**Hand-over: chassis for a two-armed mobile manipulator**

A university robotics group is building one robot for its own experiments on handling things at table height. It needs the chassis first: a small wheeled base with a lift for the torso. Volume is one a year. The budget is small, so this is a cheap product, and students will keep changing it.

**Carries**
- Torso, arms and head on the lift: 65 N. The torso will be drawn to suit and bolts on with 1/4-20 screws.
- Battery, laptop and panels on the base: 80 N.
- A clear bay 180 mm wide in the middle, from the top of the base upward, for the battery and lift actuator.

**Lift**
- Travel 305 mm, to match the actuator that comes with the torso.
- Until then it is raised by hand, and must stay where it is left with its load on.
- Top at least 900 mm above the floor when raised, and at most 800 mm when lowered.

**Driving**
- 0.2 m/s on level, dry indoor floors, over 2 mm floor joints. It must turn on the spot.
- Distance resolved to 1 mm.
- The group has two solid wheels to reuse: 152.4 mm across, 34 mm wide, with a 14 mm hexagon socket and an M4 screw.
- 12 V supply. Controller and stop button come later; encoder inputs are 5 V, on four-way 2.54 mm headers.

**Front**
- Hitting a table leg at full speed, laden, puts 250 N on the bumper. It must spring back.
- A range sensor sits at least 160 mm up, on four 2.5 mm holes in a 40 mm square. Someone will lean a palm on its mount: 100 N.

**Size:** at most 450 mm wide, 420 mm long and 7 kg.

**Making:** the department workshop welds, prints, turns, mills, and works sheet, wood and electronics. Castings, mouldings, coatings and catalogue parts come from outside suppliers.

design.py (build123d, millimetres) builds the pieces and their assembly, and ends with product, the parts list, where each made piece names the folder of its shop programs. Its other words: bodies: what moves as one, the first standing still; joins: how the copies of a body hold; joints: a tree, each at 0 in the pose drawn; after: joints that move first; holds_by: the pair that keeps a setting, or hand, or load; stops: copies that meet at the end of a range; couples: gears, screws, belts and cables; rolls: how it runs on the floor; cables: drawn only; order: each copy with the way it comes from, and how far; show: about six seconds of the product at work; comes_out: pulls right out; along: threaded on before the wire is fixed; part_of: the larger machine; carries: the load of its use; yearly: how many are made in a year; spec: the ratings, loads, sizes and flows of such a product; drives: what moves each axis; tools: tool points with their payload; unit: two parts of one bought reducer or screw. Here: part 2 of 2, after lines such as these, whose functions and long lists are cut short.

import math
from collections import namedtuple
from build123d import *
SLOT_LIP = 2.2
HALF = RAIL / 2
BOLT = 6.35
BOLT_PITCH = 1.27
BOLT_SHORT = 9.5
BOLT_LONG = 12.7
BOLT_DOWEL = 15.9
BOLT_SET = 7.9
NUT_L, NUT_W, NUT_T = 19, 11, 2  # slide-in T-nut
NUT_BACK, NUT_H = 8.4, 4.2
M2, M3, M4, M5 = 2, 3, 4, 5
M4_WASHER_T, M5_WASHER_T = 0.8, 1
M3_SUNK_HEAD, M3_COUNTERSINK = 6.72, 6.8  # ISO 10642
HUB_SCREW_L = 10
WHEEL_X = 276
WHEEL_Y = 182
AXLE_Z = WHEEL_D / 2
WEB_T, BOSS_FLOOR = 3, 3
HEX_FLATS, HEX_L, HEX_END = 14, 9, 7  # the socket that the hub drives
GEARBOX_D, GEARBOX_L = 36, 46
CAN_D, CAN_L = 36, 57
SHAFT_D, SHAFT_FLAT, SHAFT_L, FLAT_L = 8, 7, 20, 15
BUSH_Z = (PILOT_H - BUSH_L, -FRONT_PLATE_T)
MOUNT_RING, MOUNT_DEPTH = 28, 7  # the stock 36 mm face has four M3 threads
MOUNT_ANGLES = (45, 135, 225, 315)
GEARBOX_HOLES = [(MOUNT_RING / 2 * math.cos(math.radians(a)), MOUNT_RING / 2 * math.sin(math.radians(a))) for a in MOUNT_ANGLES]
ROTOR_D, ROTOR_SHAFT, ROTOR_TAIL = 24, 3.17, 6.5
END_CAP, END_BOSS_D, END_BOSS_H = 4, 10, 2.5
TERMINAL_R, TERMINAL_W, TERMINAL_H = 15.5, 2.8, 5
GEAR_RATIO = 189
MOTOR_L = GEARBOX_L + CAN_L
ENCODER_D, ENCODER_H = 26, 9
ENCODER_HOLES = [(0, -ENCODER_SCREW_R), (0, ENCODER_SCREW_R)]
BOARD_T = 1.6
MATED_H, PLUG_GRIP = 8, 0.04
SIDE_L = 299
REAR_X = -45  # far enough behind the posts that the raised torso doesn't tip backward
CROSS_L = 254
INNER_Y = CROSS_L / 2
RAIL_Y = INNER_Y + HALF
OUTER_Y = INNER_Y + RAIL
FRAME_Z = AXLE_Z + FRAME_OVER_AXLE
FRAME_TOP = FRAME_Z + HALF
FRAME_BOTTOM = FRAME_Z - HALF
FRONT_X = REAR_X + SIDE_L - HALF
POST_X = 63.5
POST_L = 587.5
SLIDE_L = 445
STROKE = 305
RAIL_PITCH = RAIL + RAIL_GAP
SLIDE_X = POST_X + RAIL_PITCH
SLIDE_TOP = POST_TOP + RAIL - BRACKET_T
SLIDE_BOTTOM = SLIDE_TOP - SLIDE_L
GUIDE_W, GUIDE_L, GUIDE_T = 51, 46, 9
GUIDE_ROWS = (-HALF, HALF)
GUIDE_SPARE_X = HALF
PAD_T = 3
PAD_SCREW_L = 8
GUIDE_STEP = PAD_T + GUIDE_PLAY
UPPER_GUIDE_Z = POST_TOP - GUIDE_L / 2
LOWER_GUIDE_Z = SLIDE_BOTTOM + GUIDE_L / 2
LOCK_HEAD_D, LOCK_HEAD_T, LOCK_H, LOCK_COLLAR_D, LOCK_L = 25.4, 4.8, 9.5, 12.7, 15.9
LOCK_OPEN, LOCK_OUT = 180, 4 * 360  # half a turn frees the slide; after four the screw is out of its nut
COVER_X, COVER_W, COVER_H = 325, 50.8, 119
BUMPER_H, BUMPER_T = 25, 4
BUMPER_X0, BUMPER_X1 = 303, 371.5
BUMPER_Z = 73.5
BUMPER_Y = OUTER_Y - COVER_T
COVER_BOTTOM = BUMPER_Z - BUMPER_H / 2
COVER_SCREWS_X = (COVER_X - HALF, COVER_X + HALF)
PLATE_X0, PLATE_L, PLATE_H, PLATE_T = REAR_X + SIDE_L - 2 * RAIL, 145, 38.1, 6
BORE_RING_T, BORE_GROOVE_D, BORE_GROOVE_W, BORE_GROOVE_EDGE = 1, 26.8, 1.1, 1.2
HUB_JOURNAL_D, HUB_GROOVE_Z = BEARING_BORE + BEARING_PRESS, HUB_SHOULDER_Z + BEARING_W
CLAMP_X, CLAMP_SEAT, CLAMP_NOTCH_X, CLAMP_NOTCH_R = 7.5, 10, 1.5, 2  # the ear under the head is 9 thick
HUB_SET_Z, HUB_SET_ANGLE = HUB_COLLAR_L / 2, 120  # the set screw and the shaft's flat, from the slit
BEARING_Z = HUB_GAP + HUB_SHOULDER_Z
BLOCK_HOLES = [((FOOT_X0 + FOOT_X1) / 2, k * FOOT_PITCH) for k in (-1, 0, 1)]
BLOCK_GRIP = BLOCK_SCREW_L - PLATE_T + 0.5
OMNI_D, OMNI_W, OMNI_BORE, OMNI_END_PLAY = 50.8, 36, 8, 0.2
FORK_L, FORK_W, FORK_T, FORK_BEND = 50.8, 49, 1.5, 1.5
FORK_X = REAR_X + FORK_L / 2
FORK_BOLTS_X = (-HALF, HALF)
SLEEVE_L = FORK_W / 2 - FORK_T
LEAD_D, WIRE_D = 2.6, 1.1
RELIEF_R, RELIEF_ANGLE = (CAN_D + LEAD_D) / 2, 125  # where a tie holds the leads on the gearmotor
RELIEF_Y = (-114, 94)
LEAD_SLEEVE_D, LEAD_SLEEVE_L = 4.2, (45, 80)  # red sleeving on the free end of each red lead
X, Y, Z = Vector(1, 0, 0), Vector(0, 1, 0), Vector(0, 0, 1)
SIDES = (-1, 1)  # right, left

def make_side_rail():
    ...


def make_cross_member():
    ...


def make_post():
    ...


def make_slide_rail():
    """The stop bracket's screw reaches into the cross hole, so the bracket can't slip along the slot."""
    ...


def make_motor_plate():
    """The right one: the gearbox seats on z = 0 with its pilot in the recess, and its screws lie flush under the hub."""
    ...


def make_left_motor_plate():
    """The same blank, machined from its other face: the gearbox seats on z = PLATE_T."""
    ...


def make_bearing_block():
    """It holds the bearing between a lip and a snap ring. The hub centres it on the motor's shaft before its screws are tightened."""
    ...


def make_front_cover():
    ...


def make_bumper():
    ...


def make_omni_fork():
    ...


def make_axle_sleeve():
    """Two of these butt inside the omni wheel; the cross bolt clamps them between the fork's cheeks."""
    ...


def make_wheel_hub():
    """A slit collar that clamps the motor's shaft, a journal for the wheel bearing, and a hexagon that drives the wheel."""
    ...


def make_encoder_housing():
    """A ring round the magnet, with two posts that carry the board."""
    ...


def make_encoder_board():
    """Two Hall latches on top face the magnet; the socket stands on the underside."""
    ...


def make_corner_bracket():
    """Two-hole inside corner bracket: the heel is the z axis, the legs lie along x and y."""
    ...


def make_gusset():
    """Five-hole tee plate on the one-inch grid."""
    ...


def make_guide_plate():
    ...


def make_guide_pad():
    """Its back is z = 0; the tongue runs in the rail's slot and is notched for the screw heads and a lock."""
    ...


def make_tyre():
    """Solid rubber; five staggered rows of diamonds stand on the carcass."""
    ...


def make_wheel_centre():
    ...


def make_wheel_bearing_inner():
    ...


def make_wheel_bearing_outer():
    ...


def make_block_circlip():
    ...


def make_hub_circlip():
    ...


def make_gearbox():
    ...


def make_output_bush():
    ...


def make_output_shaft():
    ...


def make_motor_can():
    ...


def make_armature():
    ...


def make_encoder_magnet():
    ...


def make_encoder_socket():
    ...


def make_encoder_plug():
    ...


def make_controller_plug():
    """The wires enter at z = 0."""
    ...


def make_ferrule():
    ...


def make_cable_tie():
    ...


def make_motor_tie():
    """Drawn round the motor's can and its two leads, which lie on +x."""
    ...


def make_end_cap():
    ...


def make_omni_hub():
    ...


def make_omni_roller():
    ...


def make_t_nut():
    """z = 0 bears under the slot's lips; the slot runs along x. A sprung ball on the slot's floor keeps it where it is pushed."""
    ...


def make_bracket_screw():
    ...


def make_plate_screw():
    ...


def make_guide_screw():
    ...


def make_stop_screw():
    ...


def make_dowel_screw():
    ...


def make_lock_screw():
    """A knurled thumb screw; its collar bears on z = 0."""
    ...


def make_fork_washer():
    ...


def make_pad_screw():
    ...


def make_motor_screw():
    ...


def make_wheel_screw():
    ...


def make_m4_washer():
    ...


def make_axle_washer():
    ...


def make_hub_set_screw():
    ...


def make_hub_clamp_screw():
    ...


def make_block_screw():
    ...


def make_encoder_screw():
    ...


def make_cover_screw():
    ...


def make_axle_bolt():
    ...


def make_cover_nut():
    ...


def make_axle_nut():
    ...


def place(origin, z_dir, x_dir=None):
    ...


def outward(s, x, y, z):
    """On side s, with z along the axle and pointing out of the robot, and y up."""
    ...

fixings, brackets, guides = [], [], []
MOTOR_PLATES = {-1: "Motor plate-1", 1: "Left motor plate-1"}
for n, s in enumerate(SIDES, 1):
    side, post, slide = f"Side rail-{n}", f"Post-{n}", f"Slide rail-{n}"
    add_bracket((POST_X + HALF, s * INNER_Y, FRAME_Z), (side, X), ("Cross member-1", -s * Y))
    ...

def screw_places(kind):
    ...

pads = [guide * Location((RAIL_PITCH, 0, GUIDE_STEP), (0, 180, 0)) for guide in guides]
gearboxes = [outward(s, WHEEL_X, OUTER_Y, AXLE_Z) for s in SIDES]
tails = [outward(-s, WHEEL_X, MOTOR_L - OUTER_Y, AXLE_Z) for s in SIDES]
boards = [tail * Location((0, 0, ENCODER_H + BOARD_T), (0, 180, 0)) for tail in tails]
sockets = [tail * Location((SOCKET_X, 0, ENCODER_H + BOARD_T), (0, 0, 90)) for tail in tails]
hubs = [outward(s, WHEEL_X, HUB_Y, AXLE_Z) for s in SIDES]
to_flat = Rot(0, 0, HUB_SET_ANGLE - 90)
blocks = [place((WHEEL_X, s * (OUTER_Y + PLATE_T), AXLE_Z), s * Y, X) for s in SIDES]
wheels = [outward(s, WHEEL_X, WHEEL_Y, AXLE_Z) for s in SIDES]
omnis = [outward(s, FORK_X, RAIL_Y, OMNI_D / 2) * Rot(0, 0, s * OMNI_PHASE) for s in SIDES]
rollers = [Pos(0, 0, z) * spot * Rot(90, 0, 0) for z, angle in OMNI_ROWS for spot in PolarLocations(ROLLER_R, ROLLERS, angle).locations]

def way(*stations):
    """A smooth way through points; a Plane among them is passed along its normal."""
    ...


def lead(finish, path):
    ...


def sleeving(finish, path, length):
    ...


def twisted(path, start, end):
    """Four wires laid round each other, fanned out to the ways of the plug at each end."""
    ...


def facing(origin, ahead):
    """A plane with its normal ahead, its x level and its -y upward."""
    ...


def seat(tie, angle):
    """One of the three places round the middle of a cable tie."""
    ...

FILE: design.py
def relief(s, front):
    """Where the lead of the front or the rear terminal lies under the motor's tie."""
    tie = motor_ties[SIDES.index(s)]
    return tie.shift_origin(tie.from_local_coords((RELIEF_R, s * front * LEAD_D / 2)))


def terminal(s, front):
    return Plane((WHEEL_X + front * TERMINAL_R, s * (OUTER_Y - MOTOR_L - TERMINAL_H + LEAD_D / 2), AXLE_Z + TERMINAL_W / 2), z_dir=Z)


motor_ties = [Plane((WHEEL_X, y, AXLE_Z), x_dir=X.rotate(Axis.Y, -RELIEF_ANGLE), z_dir=s * Y) for s, y in zip(SIDES, RELIEF_Y)]
ties = [facing((174, -114, 101), (-1, 0.2, -0.15)), facing((194, 62, 108), (-1, -0.8, -0.4))]
ferrules = [facing((117, -123, 85), (-1, -0.05, -0.45)), facing((126, -122, 81), (-1, -0.1, -0.5)), facing((82, 34.5, 97.6), (-1, -0.2, 0)), facing((87, 53, 97.6), (-1, 0.45, 0.05))]
plugs = [Plane((152, -80, 105), x_dir=(1, -0.5, 0), z_dir=(0.5, 1, 0)), Plane((194, 54, 97), x_dir=(0.8, 1, 0), z_dir=(1, -0.8, -0.5))]
plug_backs = [Plane(spot * Pos(0, 0, MATED_H)) for spot in sockets]
lead_ways = [
    way(terminal(-1, -1), (262, -49, 94), (264, -61, 106), (264, -77, 112), (264, -90, 108), (264, -101, 97), relief(-1, -1), (260, -123, 96), (251, -128, 103), (238, -127, 107), (207, -119, 107), seat(ties[0], 150), (148, -121, 95), ferrules[0]),
    way(terminal(-1, 1), (289, -49, 94), (281, -66, 102), (270, -95, 98), relief(-1, 1), (263, -123, 98.5), (253, -126, 107), (238, -123, 110), (207, -117, 110), seat(ties[0], 30), (148, -118.5, 91), ferrules[1]),
    way(terminal(1, -1), (261.5, 48, 88), (263, 58, 94), (264, 75, 94), relief(1, -1), (261, 104, 98), (253, 109, 119), (241, 114, 130), (226, 114, 136), (212, 109, 136), (205, 98, 131), (202, 80, 120), seat(ties[1], 210), (156, 43, 97), (132, 39, 95), (105, 37, 96), ferrules[2]),
    way(terminal(1, 1), (288, 47, 91), (279, 55, 98), (269, 74, 96.5), relief(1, 1), (263.5, 104, 99.5), (255.5, 111, 120), (243, 117, 131), (226, 117, 137), (210, 111, 138), (202, 99, 132), (199, 82, 120), seat(ties[1], 330), (170, 56, 102), (147, 52, 98), (125, 46, 95), (104, 47, 96), ferrules[3]),
]
bundle_ways = [
    way(plug_backs[0], (271, -21, 84), (269, -27, 95), (266, -40, 103), (260, -52, 111), (250, -61, 119), (237, -71, 124), (230, -84, 124), (226, -99, 117), (225, -113, 107), (228, -126, 101.5), (230, -137, 100), (225, -146, 101), (214, -148, 102), (198, -144, 104), (186, -135, 105), (184, -122, 105), seat(ties[0], 270), (160, -104, 102), (150, -95, 104), plugs[0]),
    way(plug_backs[1], (279, 21, 83), (274, 27, 95), (260, 35, 107), (249, 37, 112), (243, 46, 114), (239, 60, 112), (233, 80, 108), (231, 98, 104), (238, 110, 101), (251, 117, 100), (260, 123, 102), (256, 131, 107), (245, 129, 108), (230, 123, 108), (216, 117, 109), (207, 106, 110), (205, 90, 110), (203, 74, 108.5), seat(ties[1], 90), (191, 57.5, 101.5), plugs[1]),
]


if __name__ == "__main__":
    side_rail, cross_member, post, slide_rail = make_side_rail(), make_cross_member(), make_post(), make_slide_rail()
    bracket, gusset, guide_plate, guide_pad = make_corner_bracket(), make_gusset(), make_guide_plate(), make_guide_pad()
    fork, sleeve, hub = make_omni_fork(), make_axle_sleeve(), make_wheel_hub()
    tyre, centre, omni_hub, roller = make_tyre(), make_wheel_centre(), make_omni_hub(), make_omni_roller()
    gearbox, bush, shaft, can, armature = make_gearbox(), make_output_bush(), make_output_shaft(), make_motor_can(), make_armature()
    magnet, housing, board = make_encoder_magnet(), make_encoder_housing(), make_encoder_board()
    socket, encoder_plug = make_encoder_socket(), make_encoder_plug()
    controller_plug, ferrule, cable_tie, motor_tie = make_controller_plug(), make_ferrule(), make_cable_tie(), make_motor_tie()
    t_nut, bracket_screw, plate_screw, guide_screw = make_t_nut(), make_bracket_screw(), make_plate_screw(), make_guide_screw()
    stop_screw, pad_screw, motor_screw, encoder_screw = make_stop_screw(), make_pad_screw(), make_motor_screw(), make_encoder_screw()
    hub_screw, clamp_screw, wheel_screw, dowel_screw = make_hub_set_screw(), make_hub_clamp_screw(), make_wheel_screw(), make_dowel_screw()
    block, block_screw, inner_ring, outer_ring = make_bearing_block(), make_block_screw(), make_wheel_bearing_inner(), make_wheel_bearing_outer()
    block_circlip, hub_circlip, lock_screw = make_block_circlip(), make_hub_circlip(), make_lock_screw()
    m4_washer, axle_washer, fork_washer = make_m4_washer(), make_axle_washer(), make_fork_washer()
    cover_screw, cover_nut, axle_bolt, axle_nut = make_cover_screw(), make_cover_nut(), make_axle_bolt(), make_axle_nut()

    assembly = Compound(children=[
        *[place((REAR_X, s * RAIL_Y, FRAME_Z), X, Y) * side_rail for s in SIDES],  # Side rail
        *[place((x, -INNER_Y, FRAME_Z), Y, X) * cross_member for x in (POST_X, FRONT_X)],  # Cross member
        *[Location((POST_X, s * RAIL_Y, FRAME_TOP)) * post for s in SIDES],  # Post
        *[Location((SLIDE_X, s * RAIL_Y, SLIDE_BOTTOM)) * slide_rail for s in SIDES],  # Slide rail
        Location((SLIDE_X, RAIL_Y, SLIDE_TOP)) * make_end_cap(),  # End cap-1
        *[spot * bracket for spot in brackets],  # Corner bracket
        *[outward(s, POST_X, OUTER_Y, FRAME_Z) * gusset for s in SIDES],  # Gusset
        *[spot * guide_plate for spot in guides],  # Guide plate
        *[spot * guide_pad for spot in pads],  # Guide pad
        *[spot * Pos(0, y, PAD_T) * pad_screw for spot in pads for y in GUIDE_ROWS],  # Pad screw
        *[place(f.at - f.out * SLOT_LIP, f.out, f.along) * t_nut for f in fixings],  # T-nut
        *[spot * bracket_screw for spot in screw_places("Bracket screw")],  # Bracket screw
        *[spot * plate_screw for spot in screw_places("Plate screw")],  # Plate screw
        *[spot * guide_screw for spot in screw_places("Guide screw")],  # Guide screw
        *[spot * stop_screw for spot in screw_places("Stop screw")],  # Stop screw
        *[spot * dowel_screw for spot in screw_places("Dowel screw")],  # Dowel screw
        *[spot * lock_screw for spot in screw_places("Lock screw")],  # Lock screw
        place((WHEEL_X, -OUTER_Y, AXLE_Z), -Y, X) * make_motor_plate(),  # Motor plate-1
        place((WHEEL_X, OUTER_Y + PLATE_T, AXLE_Z), -Y, X) * make_left_motor_plate(),  # Left motor plate-1
        Location((COVER_X, 0, COVER_BOTTOM + COVER_H)) * make_front_cover(),  # Front cover-1
        place((BUMPER_X1, 0, BUMPER_Z), X, Z) * make_bumper(),  # Bumper-1
        *[outward(s, x, OUTER_Y + PLATE_T, BUMPER_Z) * m4_washer for s in SIDES for x in COVER_SCREWS_X],  # Cover washer
        *[outward(s, x, OUTER_Y + PLATE_T + M4_WASHER_T, BUMPER_Z) * cover_screw for s in SIDES for x in COVER_SCREWS_X],  # Cover screw
        *[place((x, s * (BUMPER_Y - BUMPER_T), BUMPER_Z), -s * Y) * cover_nut for s in SIDES for x in COVER_SCREWS_X],  # Cover nut
        *[spot * gearbox for spot in gearboxes],  # Gearbox
        *[spot * Pos(0, 0, z) * bush for spot in gearboxes for z in BUSH_Z],  # Output bush
        *[spot * to_flat * shaft for spot in gearboxes],  # Output shaft
        *[spot * Pos(x, y, PLATE_T - (M3_COUNTERSINK - M3_SUNK_HEAD) / 2) * motor_screw for spot in gearboxes for x, y in GEARBOX_HOLES],  # Motor screw
        *[spot * can for spot in tails],  # Motor can
        *[spot * armature for spot in tails],  # Armature
        *[spot * Pos(0, 0, ROTOR_TAIL) * magnet for spot in tails],  # Encoder magnet
        *[spot * housing for spot in tails],  # Encoder housing
        *[spot * board for spot in boards],  # Encoder board
        *[spot * Pos(x, y, ENCODER_H + BOARD_T) * encoder_screw for spot in tails for x, y in ENCODER_HOLES],  # Encoder screw
        *[spot * socket for spot in sockets],  # Encoder socket
        *[spot * encoder_plug for spot in sockets],  # Encoder plug
        *[spot * hub for spot in hubs],  # Wheel hub
        *[spot * to_flat * place((0, SHAFT_FLAT - SHAFT_D / 2 + HUB_SCREW_L, HUB_SET_Z), Y) * hub_screw for spot in hubs],  # Hub set screw
        *[spot * place((CLAMP_X, CLAMP_SEAT, HUB_SET_Z), Y) * clamp_screw for spot in hubs],  # Hub clamp screw
        *[spot * Pos(0, 0, BEARING_Z) * inner_ring for spot in blocks],  # Wheel bearing inner
        *[spot * Pos(0, 0, BEARING_Z) * outer_ring for spot in blocks],  # Wheel bearing outer
        *[spot * block for spot in blocks],  # Bearing block
        *[spot * Pos(0, 0, BEARING_Z - BORE_RING_T) * block_circlip for spot in blocks],  # Block circlip
        *[spot * Pos(0, 0, HUB_GROOVE_Z) * hub_circlip for spot in hubs],  # Hub circlip
        *[spot * Pos(x, y, BLOCK_GRIP) * block_screw for spot in blocks for x, y in BLOCK_HOLES],  # Block screw
        *[spot * centre for spot in wheels],  # Wheel centre
        *[spot * tyre for spot in wheels],  # Tyre
        *[spot * Pos(0, 0, HEX_END + BOSS_FLOOR) * m4_washer for spot in wheels],  # Wheel washer
        *[spot * Pos(0, 0, HEX_END + BOSS_FLOOR + M4_WASHER_T) * wheel_screw for spot in wheels],  # Wheel screw
        *[Location((FORK_X, s * RAIL_Y, FRAME_BOTTOM)) * fork for s in SIDES],  # Omni fork
        *[place((FORK_X + x, s * RAIL_Y, FRAME_BOTTOM - FORK_T), -Z) * fork_washer for s in SIDES for x in FORK_BOLTS_X],  # Fork washer
        *[place((FORK_X, s * RAIL_Y + e * SLEEVE_L, OMNI_D / 2), -e * Y) * sleeve for s in SIDES for e in SIDES],  # Axle sleeve
        *[place((FORK_X, s * RAIL_Y + e * FORK_W / 2, OMNI_D / 2), e * Y) * axle_washer for s in SIDES for e in SIDES],  # Axle washer
        *[outward(s, FORK_X, RAIL_Y + FORK_W / 2 + M5_WASHER_T, OMNI_D / 2) * axle_bolt for s in SIDES],  # Axle bolt
        *[place((FORK_X, s * (RAIL_Y - FORK_W / 2 - M5_WASHER_T), OMNI_D / 2), -s * Y) * axle_nut for s in SIDES],  # Axle nut
        *[spot * omni_hub for spot in omnis],  # Omni hub
        *[spot * pin * roller for spot in omnis for pin in rollers],  # Omni roller
        *[Location(spot) * motor_tie for spot in motor_ties],  # Motor tie
        *[Location(spot) * cable_tie for spot in ties],  # Cable tie
        *[Location(spot) * ferrule for spot in ferrules],  # Ferrule
        *[Location(spot) * controller_plug for spot in plugs],  # Controller plug
    ])


# ---------------------------------------------------------------- the product

def copies(piece, n, each=1):
    """The copies of a piece that belong to the n-th side or unit."""
    return [f"{piece}-{(n - 1) * each + k}" for k in range(1, each + 1)]


def nuts_in(rail_name):
    return [f"T-nut-{k}" for k, f in enumerate(fixings, 1) if f.rail == rail_name]


def screw_of(fixing):
    return f"{fixing.screw}-{[f for f in fixings if f.screw == fixing.screw].index(fixing) + 1}"


def put(names, way_in=None, travel=40):
    step = {"put": [names] if isinstance(names, str) else names}
    return step if way_in is None else {**step, "from": [round(c, 3) for c in way_in], "travel": travel}


def group(name, way_in, travel, *steps):
    return [{"group": name, "steps": list(steps)}, put("@" + name, way_in, travel)]


def loaded(rail_name, along, length):
    """A rail with its T-nuts pushed in from the end to their places, where their sprung balls keep them."""
    return [put(rail_name), put(nuts_in(rail_name), along, length + NUT_L)]


def screwed(part):
    return [put(screw_of(f), f.out, 30) for f in fixings if f.part == part]


def brackets_on(rail_name):
    """The corner brackets' legs that are screwed to this rail."""
    return [f for f in fixings if f.rail == rail_name and f.part.startswith("Corner bracket")]


def bracket_steps(rail_name):
    return [step for f in brackets_on(rail_name) for step in (put(f.part, f.out), put(screw_of(f), f.out, 30))]


def bracket_screws(rail_name):
    return [put(screw_of(f), f.out, 30) for f in brackets_on(rail_name)]


def guide(k):
    return [f"Guide plate-{k}", f"Guide pad-{k}", *copies("Pad screw", k, 2)]


def guide_steps(k):
    return [put(guide(k), Plane(guides[k - 1]).z_dir, 30), *screwed(f"Guide plate-{k}")]


def lock_nut_of(n):
    return f"T-nut-{[k for k, f in enumerate(fixings, 1) if f.screw == 'Lock screw'][n - 1]}"


def wheel_bearing(n):
    return [f"Wheel bearing inner-{n}", f"Wheel bearing outer-{n}"]


def gearmotor(n):
    return [f"Gearbox-{n}", *copies("Output bush", n, 2), f"Output shaft-{n}", f"Motor can-{n}", f"Armature-{n}"]


def omni_wheel(n):
    return [f"Omni hub-{n}", *copies("Omni roller", n, len(rollers))]


def slide_body(n):
    own = [f for f in fixings if f.rail == f"Slide rail-{n}"]
    return [f"Slide rail-{n}", *nuts_in(f"Slide rail-{n}"), *map(screw_of, own), f"Corner bracket-{4 * n}", *guide(4 * n - 3), *guide(4 * n - 2), lock_nut_of(n)]


UNITS = list(zip((1, 2), SIDES, ("right", "left")))
# The brackets go on the cross members before the frame is closed, while a straight driver reaches their screws.
order = loaded("Side rail-1", -X, SIDE_L)
for n in (1, 2):
    order += group(f"cross member {n}", Y, 40, *loaded(f"Cross member-{n}", Y, CROSS_L), *bracket_steps(f"Cross member-{n}"))
order += [*bracket_screws("Side rail-1"), *group("left side rail", Y, 40, *loaded("Side rail-2", -X, SIDE_L)), *bracket_screws("Side rail-2")]
for n, s, hand in UNITS:
    order += group(f"{hand} post", Z, 40, *loaded(f"Post-{n}", Z, POST_L), *screwed(f"Post-{n}"))
    order += [put(f"Gusset-{n}", s * Y), *screwed(f"Gusset-{n}"), *bracket_screws(f"Post-{n}")]
    order += [put(f"Omni fork-{n}", -Z), put(copies("Fork washer", n, 2), -Z, 60), *screwed(f"Omni fork-{n}")]
    order += group(f"{hand} omni wheel", -Z, 60, put(omni_wheel(n)), put(f"Axle sleeve-{2 * n - 1}", -Y), put(f"Axle sleeve-{2 * n}", Y))
    order += [put(washer_name, e * Y, 20) for washer_name, e in zip(copies("Axle washer", n, 2), SIDES)]
    order += [put(f"Axle bolt-{n}", s * Y, 70), put(f"Axle nut-{n}", -s * Y, 20)]
for n, s, hand in UNITS:
    order += group(f"{hand} drive", s * Y, 120,
                   put(gearmotor(n)), put(f"Encoder magnet-{n}", -s * Y, 20), put(f"Encoder housing-{n}", -s * Y, 20),
                   *group(f"{hand} encoder board", -s * Y, 20, put(f"Encoder board-{n}"), put(f"Encoder socket-{n}", -s * Y, 20)),
                   put(copies("Encoder screw", n, 2), -s * Y, 20), put(f"Encoder plug-{n}", -s * Y, 20),
                   put(MOTOR_PLATES[s], s * Y), put(copies("Motor screw", n, len(MOUNT_ANGLES)), s * Y, 20),
                   {"put": [f"Motor tie-{n}"], "in_place": "tied"})
    order += screwed(MOTOR_PLATES[s])
order += [put("Front cover-1", Z, 60), put("Bumper-1", X, 70)]
for n, s, hand in UNITS:
    order += [put(copies("Cover washer", n, 2), s * Y, 20), put(copies("Cover screw", n, 2), s * Y, 25), put(copies("Cover nut", n, 2), -s * Y, 15)]
    order += group(f"{hand} hub", s * Y, 40, put(f"Bearing block-{n}"), put(wheel_bearing(n), -s * Y, 25), put(f"Block circlip-{n}", -s * Y, 20),
                   put(f"Wheel hub-{n}", -s * Y, 40), put(f"Hub circlip-{n}", s * Y, 20))
    # The block is screwed down before the hub is clamped, with the shaft in the middle of its end float.
    order += [put(copies("Block screw", n, len(BLOCK_HOLES)), s * Y, 30), put(f"Hub clamp screw-{n}", Z, 30)]
    order += [put(f"Hub set screw-{n}", Plane(hubs[n - 1] * to_flat).y_dir, 20)]
    order += [put([f"Wheel centre-{n}", f"Tyre-{n}"], s * Y), put(f"Wheel washer-{n}", s * Y, 20), put(f"Wheel screw-{n}", s * Y, 25)]
for n, s, hand in UNITS:
    order += group(f"{hand} slide", X, 40, *loaded(f"Slide rail-{n}", Z, SLIDE_L), *bracket_steps(f"Slide rail-{n}"))
    order += [step for k in range(4 * n - 3, 4 * n + 1) for step in guide_steps(k)]
order += [put("End cap-1", Z, 20)]
order += [put(copies("Ferrule", 1, 4), Z), put(copies("Controller plug", 1, 2), Z)]  # crimped to their wires beforehand and laid in with them
order += [{"put": copies("Cable tie", 1, 2), "in_place": "tied"}]


def made(folder, material, finish):
    return {"folder": folder, "material": material, "finish": finish}


def bought(name, material, finish, **more):
    return {"bought": name, "material": material, "finish": finish, **more}


def thread(male, d, pitch, x, y, z0, z1):
    return {"male": male, "d": d, "pitch": pitch, "from": [x, y, z0], "to": [x, y, z1]}


def inch_screw(name, length):
    return bought(name + PATCH, "steel", "blackened steel", threads=[thread(True, BOLT, BOLT_PITCH, 0, 0, 0, -length)])


PROFILE, ANODISED = "aluminium 6063-T6", "anodised aluminium"  # the rail is sold anodised; its sawn ends stay bare
PATCH = " with nylon locking patch"
GEARMOTOR = "gear motor 36 mm, planetary gearbox 189:1, 12 V, 25 rpm, 2.1 N m, 4 A stall, tail shaft"
WHEEL = "solid wheel 6 inch, diamond tread, 14 mm hexagon socket, 25 kg"
BEARING = "double-row angular contact ball bearing 3803-2RS, 17 x 26 x 7"
GUIDE = "side-mount linear bearing for 10 series T-slot rail, plate 51 x 46 x 9 with UHMW-PE pad"
OMNI = "omni wheel 2 inch, two rows of rollers, plain bore 8, 11 kg"

product = {
    "name": "Mobile manipulator chassis",
    "yearly": 1,
    "part_of": "PR-MINI two-armed mobile manipulator",
    "pieces": {
        "Side rail": made("side_rail", PROFILE, ANODISED),
        "Cross member": made("cross_member", PROFILE, ANODISED),
        "Post": made("post", PROFILE, ANODISED),
        "Slide rail": made("slide_rail", PROFILE, ANODISED),
        "Motor plate": made("motor_plate", "aluminium 6061-T6", "black anodise"),
        "Left motor plate": made("left_motor_plate", "aluminium 6061-T6", "black anodise"),
        "Bearing block": made("bearing_block", "aluminium 6061-T6", "aluminium"),
        "Front cover": made("front_cover", "aluminium 5052-H32", "aluminium"),
        "Bumper": made("bumper", "aluminium 5052-H32", "aluminium"),
        "Omni fork": made("omni_fork", "aluminium 5052-H32", "aluminium"),
        "Axle sleeve": made("axle_sleeve", "aluminium 6061-T6", "aluminium"),
        "Wheel hub": made("wheel_hub", "aluminium 6061-T6", "aluminium"),
        "Encoder housing": made("encoder_housing", "ABS", "black plastic"),
        "Encoder board": made("encoder_board", "FR4", "black plastic"),  # black solder mask
        "Corner bracket": bought("inside corner bracket for 10 series T-slot rail, 2 holes, 25.4 x 25.4 x 22.2", PROFILE, ANODISED),
        "Gusset": bought("tee joining plate for 10 series T-slot rail, 5 holes, 76.2 x 76.2", "aluminium 6061-T6", ANODISED),
        "Guide plate": bought(GUIDE, PROFILE, ANODISED, threads=[thread(False, d, pitch, x, y, GUIDE_T, GUIDE_STEP) for d, pitch, x in ((M3, 0.5, RAIL_PITCH), (BOLT, BOLT_PITCH, GUIDE_SPARE_X)) for y in GUIDE_ROWS]),
        "Guide pad": bought(GUIDE, "UHMW polyethylene", "white plastic", grams=3.5),
        "Pad screw": bought(GUIDE, "steel", "zinc steel", threads=[thread(True, M3, 0.5, 0, 0, 0, -PAD_SCREW_L)]),
        "Gearbox": bought(GEARMOTOR, "steel", "zinc steel", grams=200, threads=[thread(False, 3, 0.5, x, y, 0, -MOUNT_DEPTH) for x, y in GEARBOX_HOLES]),
        "Output bush": bought(GEARMOTOR, "sintered bronze", "bronze", grams=1.7),
        "Output shaft": bought(GEARMOTOR, "steel", "steel", grams=24),
        "Motor can": bought(GEARMOTOR, "steel", "zinc steel", grams=140, threads=[thread(False, 2, 0.4, x, y, 0, -END_CAP) for x, y in ENCODER_HOLES]),
        "Armature": bought(GEARMOTOR, "steel", "copper", grams=85),
        "Encoder magnet": bought("encoder magnet disc 12 x 3, 6 poles, plastic-bonded, bore 3.2", "PA6", "dark grey plastic", grams=1.2),  # ferrite in PA6
        "Encoder socket": bought("JST PH socket B4B-PH-K, 4 ways, 2 A", "PA6", "white plastic", grams=0.3),
        "Encoder plug": bought("JST PH plug PHR-4, 4 ways, 2 A", "PA6", "white plastic", grams=0.3),
        "Controller plug": bought("crimp plug 2.54 mm, 4 ways, 3 A", "PA6", "black plastic", grams=0.8),
        "Ferrule": bought("wire end ferrule 1 mm2 x 8", "copper", "tin", grams=0.1),
        "Motor tie": bought("cable tie 2.5 x 160, nylon, 80 N", "PA6", "black plastic", grams=0.45, flexible=True),
        "Cable tie": bought("cable tie 2.5 x 100, nylon, 80 N", "PA6", "black plastic", grams=0.3, flexible=True),
        "Tyre": bought(WHEEL, "rubber", "black rubber", grams=380),
        "Wheel centre": bought(WHEEL, "PP", "white plastic", grams=55),
        "Wheel bearing inner": bought(BEARING, "bearing steel 100Cr6", "steel", grams=4),
        "Wheel bearing outer": bought(BEARING, "bearing steel 100Cr6", "steel", grams=7),
        "Block circlip": bought("bore circlip without lugs SB 26 x 1, groove 26.8 x 1.1", "spring steel", "blackened spring steel", grams=1, flexible=True),
        "Hub circlip": bought("shaft circlip without lugs SW 17 x 1.2, groove 16.4 x 1.3", "spring steel", "blackened spring steel", grams=0.9, flexible=True),
        "Omni hub": bought(OMNI, "acetal (POM)", "black plastic", grams=24),
        "Omni roller": bought(OMNI, "PA6", "#666c78 plastic", grams=2.3),
        "End cap": bought("end cap for 25.4 mm T-slot profile, with barbed push-in pin", "PA6", "black plastic", grams=2.5),
        "T-nut": bought("slide-in T-slot nut 1/4-20, 10 series, with sprung ball", "steel", "blackened steel", threads=[thread(False, BOLT, BOLT_PITCH, 0, 0, 0, -NUT_H)]),
        "Bracket screw": inch_screw("button head socket screw 1/4-20 x 3/8", BOLT_SHORT),
        "Plate screw": inch_screw("button head socket screw 1/4-20 x 1/2", BOLT_LONG),
        "Guide screw": inch_screw("socket cap screw 1/4-20 x 3/8", BOLT_SHORT),
        "Stop screw": inch_screw("socket set screw 1/4-20 x 5/16", BOLT_SET),
        "Dowel screw": inch_screw("button head socket screw 1/4-20 x 5/8", BOLT_DOWEL),
        "Lock screw": bought("knurled thumb screw 1/4-20 x 5/8, with collar, head 1 inch", "stainless steel 303", "stainless steel", threads=[thread(True, BOLT, BOLT_PITCH, 0, 0, 0, -LOCK_L)]),
        "Fork washer": bought("flat washer 1/4 x 1/2 inch", "steel", "zinc steel"),
        "Motor screw": {"bought": "ISO10642 M3x12" + PATCH, "finish": "blackened steel"},
        "Encoder screw": {"bought": "ISO7045 M2x14" + PATCH, "finish": "zinc steel"},
        "Hub set screw": {"bought": "ISO4026 M4x10" + PATCH, "finish": "blackened steel"},
        "Hub clamp screw": {"bought": "ISO4762 M4x20" + PATCH, "finish": "blackened steel"},
        "Block screw": {"bought": "ISO4762 M3x20" + PATCH, "finish": "blackened steel"},
        "Wheel screw": {"bought": "ISO7380 M4x10" + PATCH, "finish": "zinc steel"},
        "Wheel washer": {"bought": "ISO7089 M4", "finish": "zinc steel"},
        "Cover screw": {"bought": "ISO7045 M4x20", "finish": "zinc steel"},
        "Cover washer": {"bought": "ISO7089 M4", "finish": "zinc steel"},
        "Cover nut": {"bought": "ISO10511 M4", "finish": "zinc steel"},
        "Axle bolt": {"bought": "ISO7045 M5x60", "finish": "zinc steel"},
        "Axle washer": {"bought": "ISO7089 M5", "finish": "zinc steel"},
        "Axle nut": {"bought": "ISO7040 M5", "finish": "zinc steel"},
    },
    "bodies": {
        "frame": ["Side rail-1"],
        **{f"{hand} wheel": [f"{piece}-{n}" for piece in ("Output shaft", "Wheel hub", "Hub clamp screw", "Hub set screw", "Wheel bearing inner", "Hub circlip", "Wheel centre", "Tyre", "Wheel washer", "Wheel screw")] for n, s, hand in UNITS},
        **{f"{hand} armature": [f"Armature-{n}", f"Encoder magnet-{n}"] for n, s, hand in UNITS},
        **{f"{hand} omni": omni_wheel(n) for n, s, hand in UNITS},  # each roller also turns on its own pin
        "right slide": slide_body(1),
        "left slide": [*slide_body(2), "End cap-1"],
        **{f"{hand} lock": [f"Lock screw-{n}"] for n, s, hand in UNITS},
    },
    "joins": [
        ["End cap-1", "Slide rail-2", "press"],
        # The clamp screw is tightened to 2 N m; the set screw on the flat keys the hub as well.
        *[[f"Wheel hub-{n}", f"Output shaft-{n}", "clamp"] for n in (1, 2)],
        *[[f"Wheel bearing inner-{n}", f"Wheel hub-{n}", "press"] for n in (1, 2)],
        *[[f"Wheel bearing outer-{n}", f"Bearing block-{n}", "press"] for n in (1, 2)],
        *[[f"Encoder magnet-{n}", f"Armature-{n}", "glue"] for n in (1, 2)],
        *[[f"Encoder socket-{n}", f"Encoder board-{n}", "solder"] for n in (1, 2)],
        *[[f"Encoder plug-{n}", f"Encoder socket-{n}", "press"] for n in (1, 2)],  # held by its contacts and friction ribs, and pulled out by hand
        ["Motor tie-1", "Gearbox-1", "tie"],
        ["Motor tie-2", "Motor can-2", "tie"],
    ],
    "joints": [
        *[{"name": f"{hand} wheel", "type": "hinge", "on": "frame", "moves": f"{hand} wheel", "at": [WHEEL_X, s * WHEEL_Y, AXLE_Z], "axis": [0, 1, 0]} for n, s, hand in UNITS],
        # Unlocked, a slide runs free on its pads and is lifted by hand against its weight: 5 N empty, 37 N with its payload.
        # Finger tight (0.9 N m, 700 N) the lock squeezes the post's lips between T-nut and pad, and holds 310 N dry or 175 N oily. The thread takes up any wear.
        *[{"name": f"{hand} lift", "type": "slide", "on": "frame", "moves": f"{hand} slide", "at": [SLIDE_X, s * RAIL_Y, UPPER_GUIDE_Z], "axis": [0, 0, 1], "range": [0, STROKE],
           "after": {f"{hand} lock": LOCK_OPEN}, "holds_by": [lock_nut_of(n), f"Post-{n}"]} for n, s, hand in UNITS],
        *[{"name": f"{hand} lock", "type": "screw", "on": f"{hand} slide", "moves": f"{hand} lock", "at": [POST_X, s * RAIL_Y + HALF, LOWER_GUIDE_Z], "axis": [0, 1, 0],
           "pitch": BOLT_PITCH, "range": [0, LOCK_OUT], "comes_out": True} for n, s, hand in UNITS],
        *[{"name": f"{hand} omni", "type": "hinge", "on": "frame", "moves": f"{hand} omni", "at": [FORK_X, s * RAIL_Y, OMNI_D / 2], "axis": [0, 1, 0]} for n, s, hand in UNITS],
        *[{"name": f"{hand} armature", "type": "hinge", "on": "frame", "moves": f"{hand} armature", "at": [WHEEL_X, s * (OUTER_Y - GEARBOX_L - CAN_L / 2), AXLE_Z], "axis": [0, 1, 0]} for n, s, hand in UNITS],
    ],
    "stops": [
        *[{"joint": f"{hand} lift", "at": 0, "between": [f"Corner bracket-{4 * n}", f"Post-{n}"]} for n, s, hand in UNITS],
        # In the finished robot the actuator ends the stroke; here a T-nut locked in the post's slot does
        *[{"joint": f"{hand} lift", "at": STROKE, "between": [f"Guide pad-{4 * n - 2}", nuts_in(f"Post-{n}")[-1]]} for n, s, hand in UNITS],
    ],
    "couples": [{"follows": f"{hand} armature", "drive": f"{hand} wheel", "ratio": GEAR_RATIO, "between": [f"Armature-{n}", f"Output shaft-{n}"], "unit": True} for n, s, hand in UNITS],

    # 4,700 rpm and 17 mN m through 189:1 at 65%: 25 rpm and 2.1 N m at the wheel, 0.2 m/s over the floor.
    # The gearbox is rated at 3 N m steady. The peak is for moments only, and is reached at 1.6 A: the controller must limit the current to that, and after a second to 1.2 A.
    # The wheel bearing locates the wheel and keeps its load and side thrust off the gearbox.
    # The lift's actuator comes with the torso, which joins the two slides; until then each is raised by hand.
    "drives": [{"joint": f"{hand} wheel", "by": [f"Motor can-{n}", f"Armature-{n}"], "rated": 2.1, "peak": 4, "speed": 150} for n, s, hand in UNITS],
    "tools": [{"on": f"Slide rail-{n}", "at": [SLIDE_X + HALF, s * RAIL_Y, SLIDE_TOP], "payload_kg": 3.3} for n, s, hand in UNITS],  # half of torso, arms and head: an estimate
    "rolls": {"along": [1, 0, 0], "wheels": [*[[f"{hand} wheel", f"Tyre-{n}"] for n, s, hand in UNITS], *[[f"{hand} omni", *omni_wheel(n)[1:]] for n, s, hand in UNITS]]},
    # Battery, stop button and controller are fitted with the panels; the chassis' wiring ends at their connections.
    # 12 V, 1 A running and 4 A stalled a motor: from one H-bridge of the controller each, behind its stop button,
    #   by a red and a black 1 mm2 lead from the ferrules to the motor's terminals, soldered there and tied to the gearmotor.
    # 5 V, 12 mA an encoder: from the controller by four twisted wires
    #   from the controller plug to the encoder's socket; A and B go to the controller's counter inputs.
    "cables": [
        *[lead(finish, path) for finish, path in zip(("#c8303c plastic", "black plastic") * 2, lead_ways)],
        *[sleeving("#c8303c plastic", path, length) for path, length in zip(lead_ways[::2], LEAD_SLEEVE_L)],
        *[wire for path, start, end in zip(bundle_ways, plug_backs, plugs) for wire in twisted(path, start, end)],
    ],
    "order": order,
    "show": [
        {"move": {"right lock": LOCK_OPEN, "left lock": LOCK_OPEN}, "seconds": 0.3},
        {"move": {"right lift": STROKE, "left lift": STROKE}, "seconds": 1.3},
        {"move": {"right lock": 0, "left lock": 0}, "seconds": 0.3},
        {"move": {"roll": 300}, "seconds": 1.5},
        {"move": {"right lock": LOCK_OPEN, "left lock": LOCK_OPEN}, "seconds": 0.3},
        {"move": {"right lift": 0, "left lift": 0}, "seconds": 1.3},
        {"move": {"right lock": 0, "left lock": 0}, "seconds": 0.3},
        {"move": {"roll": 0}, "seconds": 1.5},
    ],
    # It is for level indoor floors. With the torso raised it tips backward at 19 degrees (at 12 without the battery).
    # The omni wheels climb a sill of 3 at a crawl; one of 6 needs a run-up at full speed.
    "carries": [{"on": ["Slide rail-1", "Slide rail-2"], "newtons": 65}, {"on": ["Side rail-1", "Side rail-2"], "newtons": 80}],
    "spec": {
        "grams": 6100,
        "volts": 12,
        "watts": 24,
        "loads": [
            *[{"joint": f"{hand} wheel", "newton_metres": 4} for n, s, hand in UNITS],
            # The laden robot at full speed against a table leg.
            {"on": "Bumper-1", "newtons": 250, "way": [-1, 0, 0], "at": [BUMPER_X1, 0, BUMPER_Z]},
        ],
    },
}
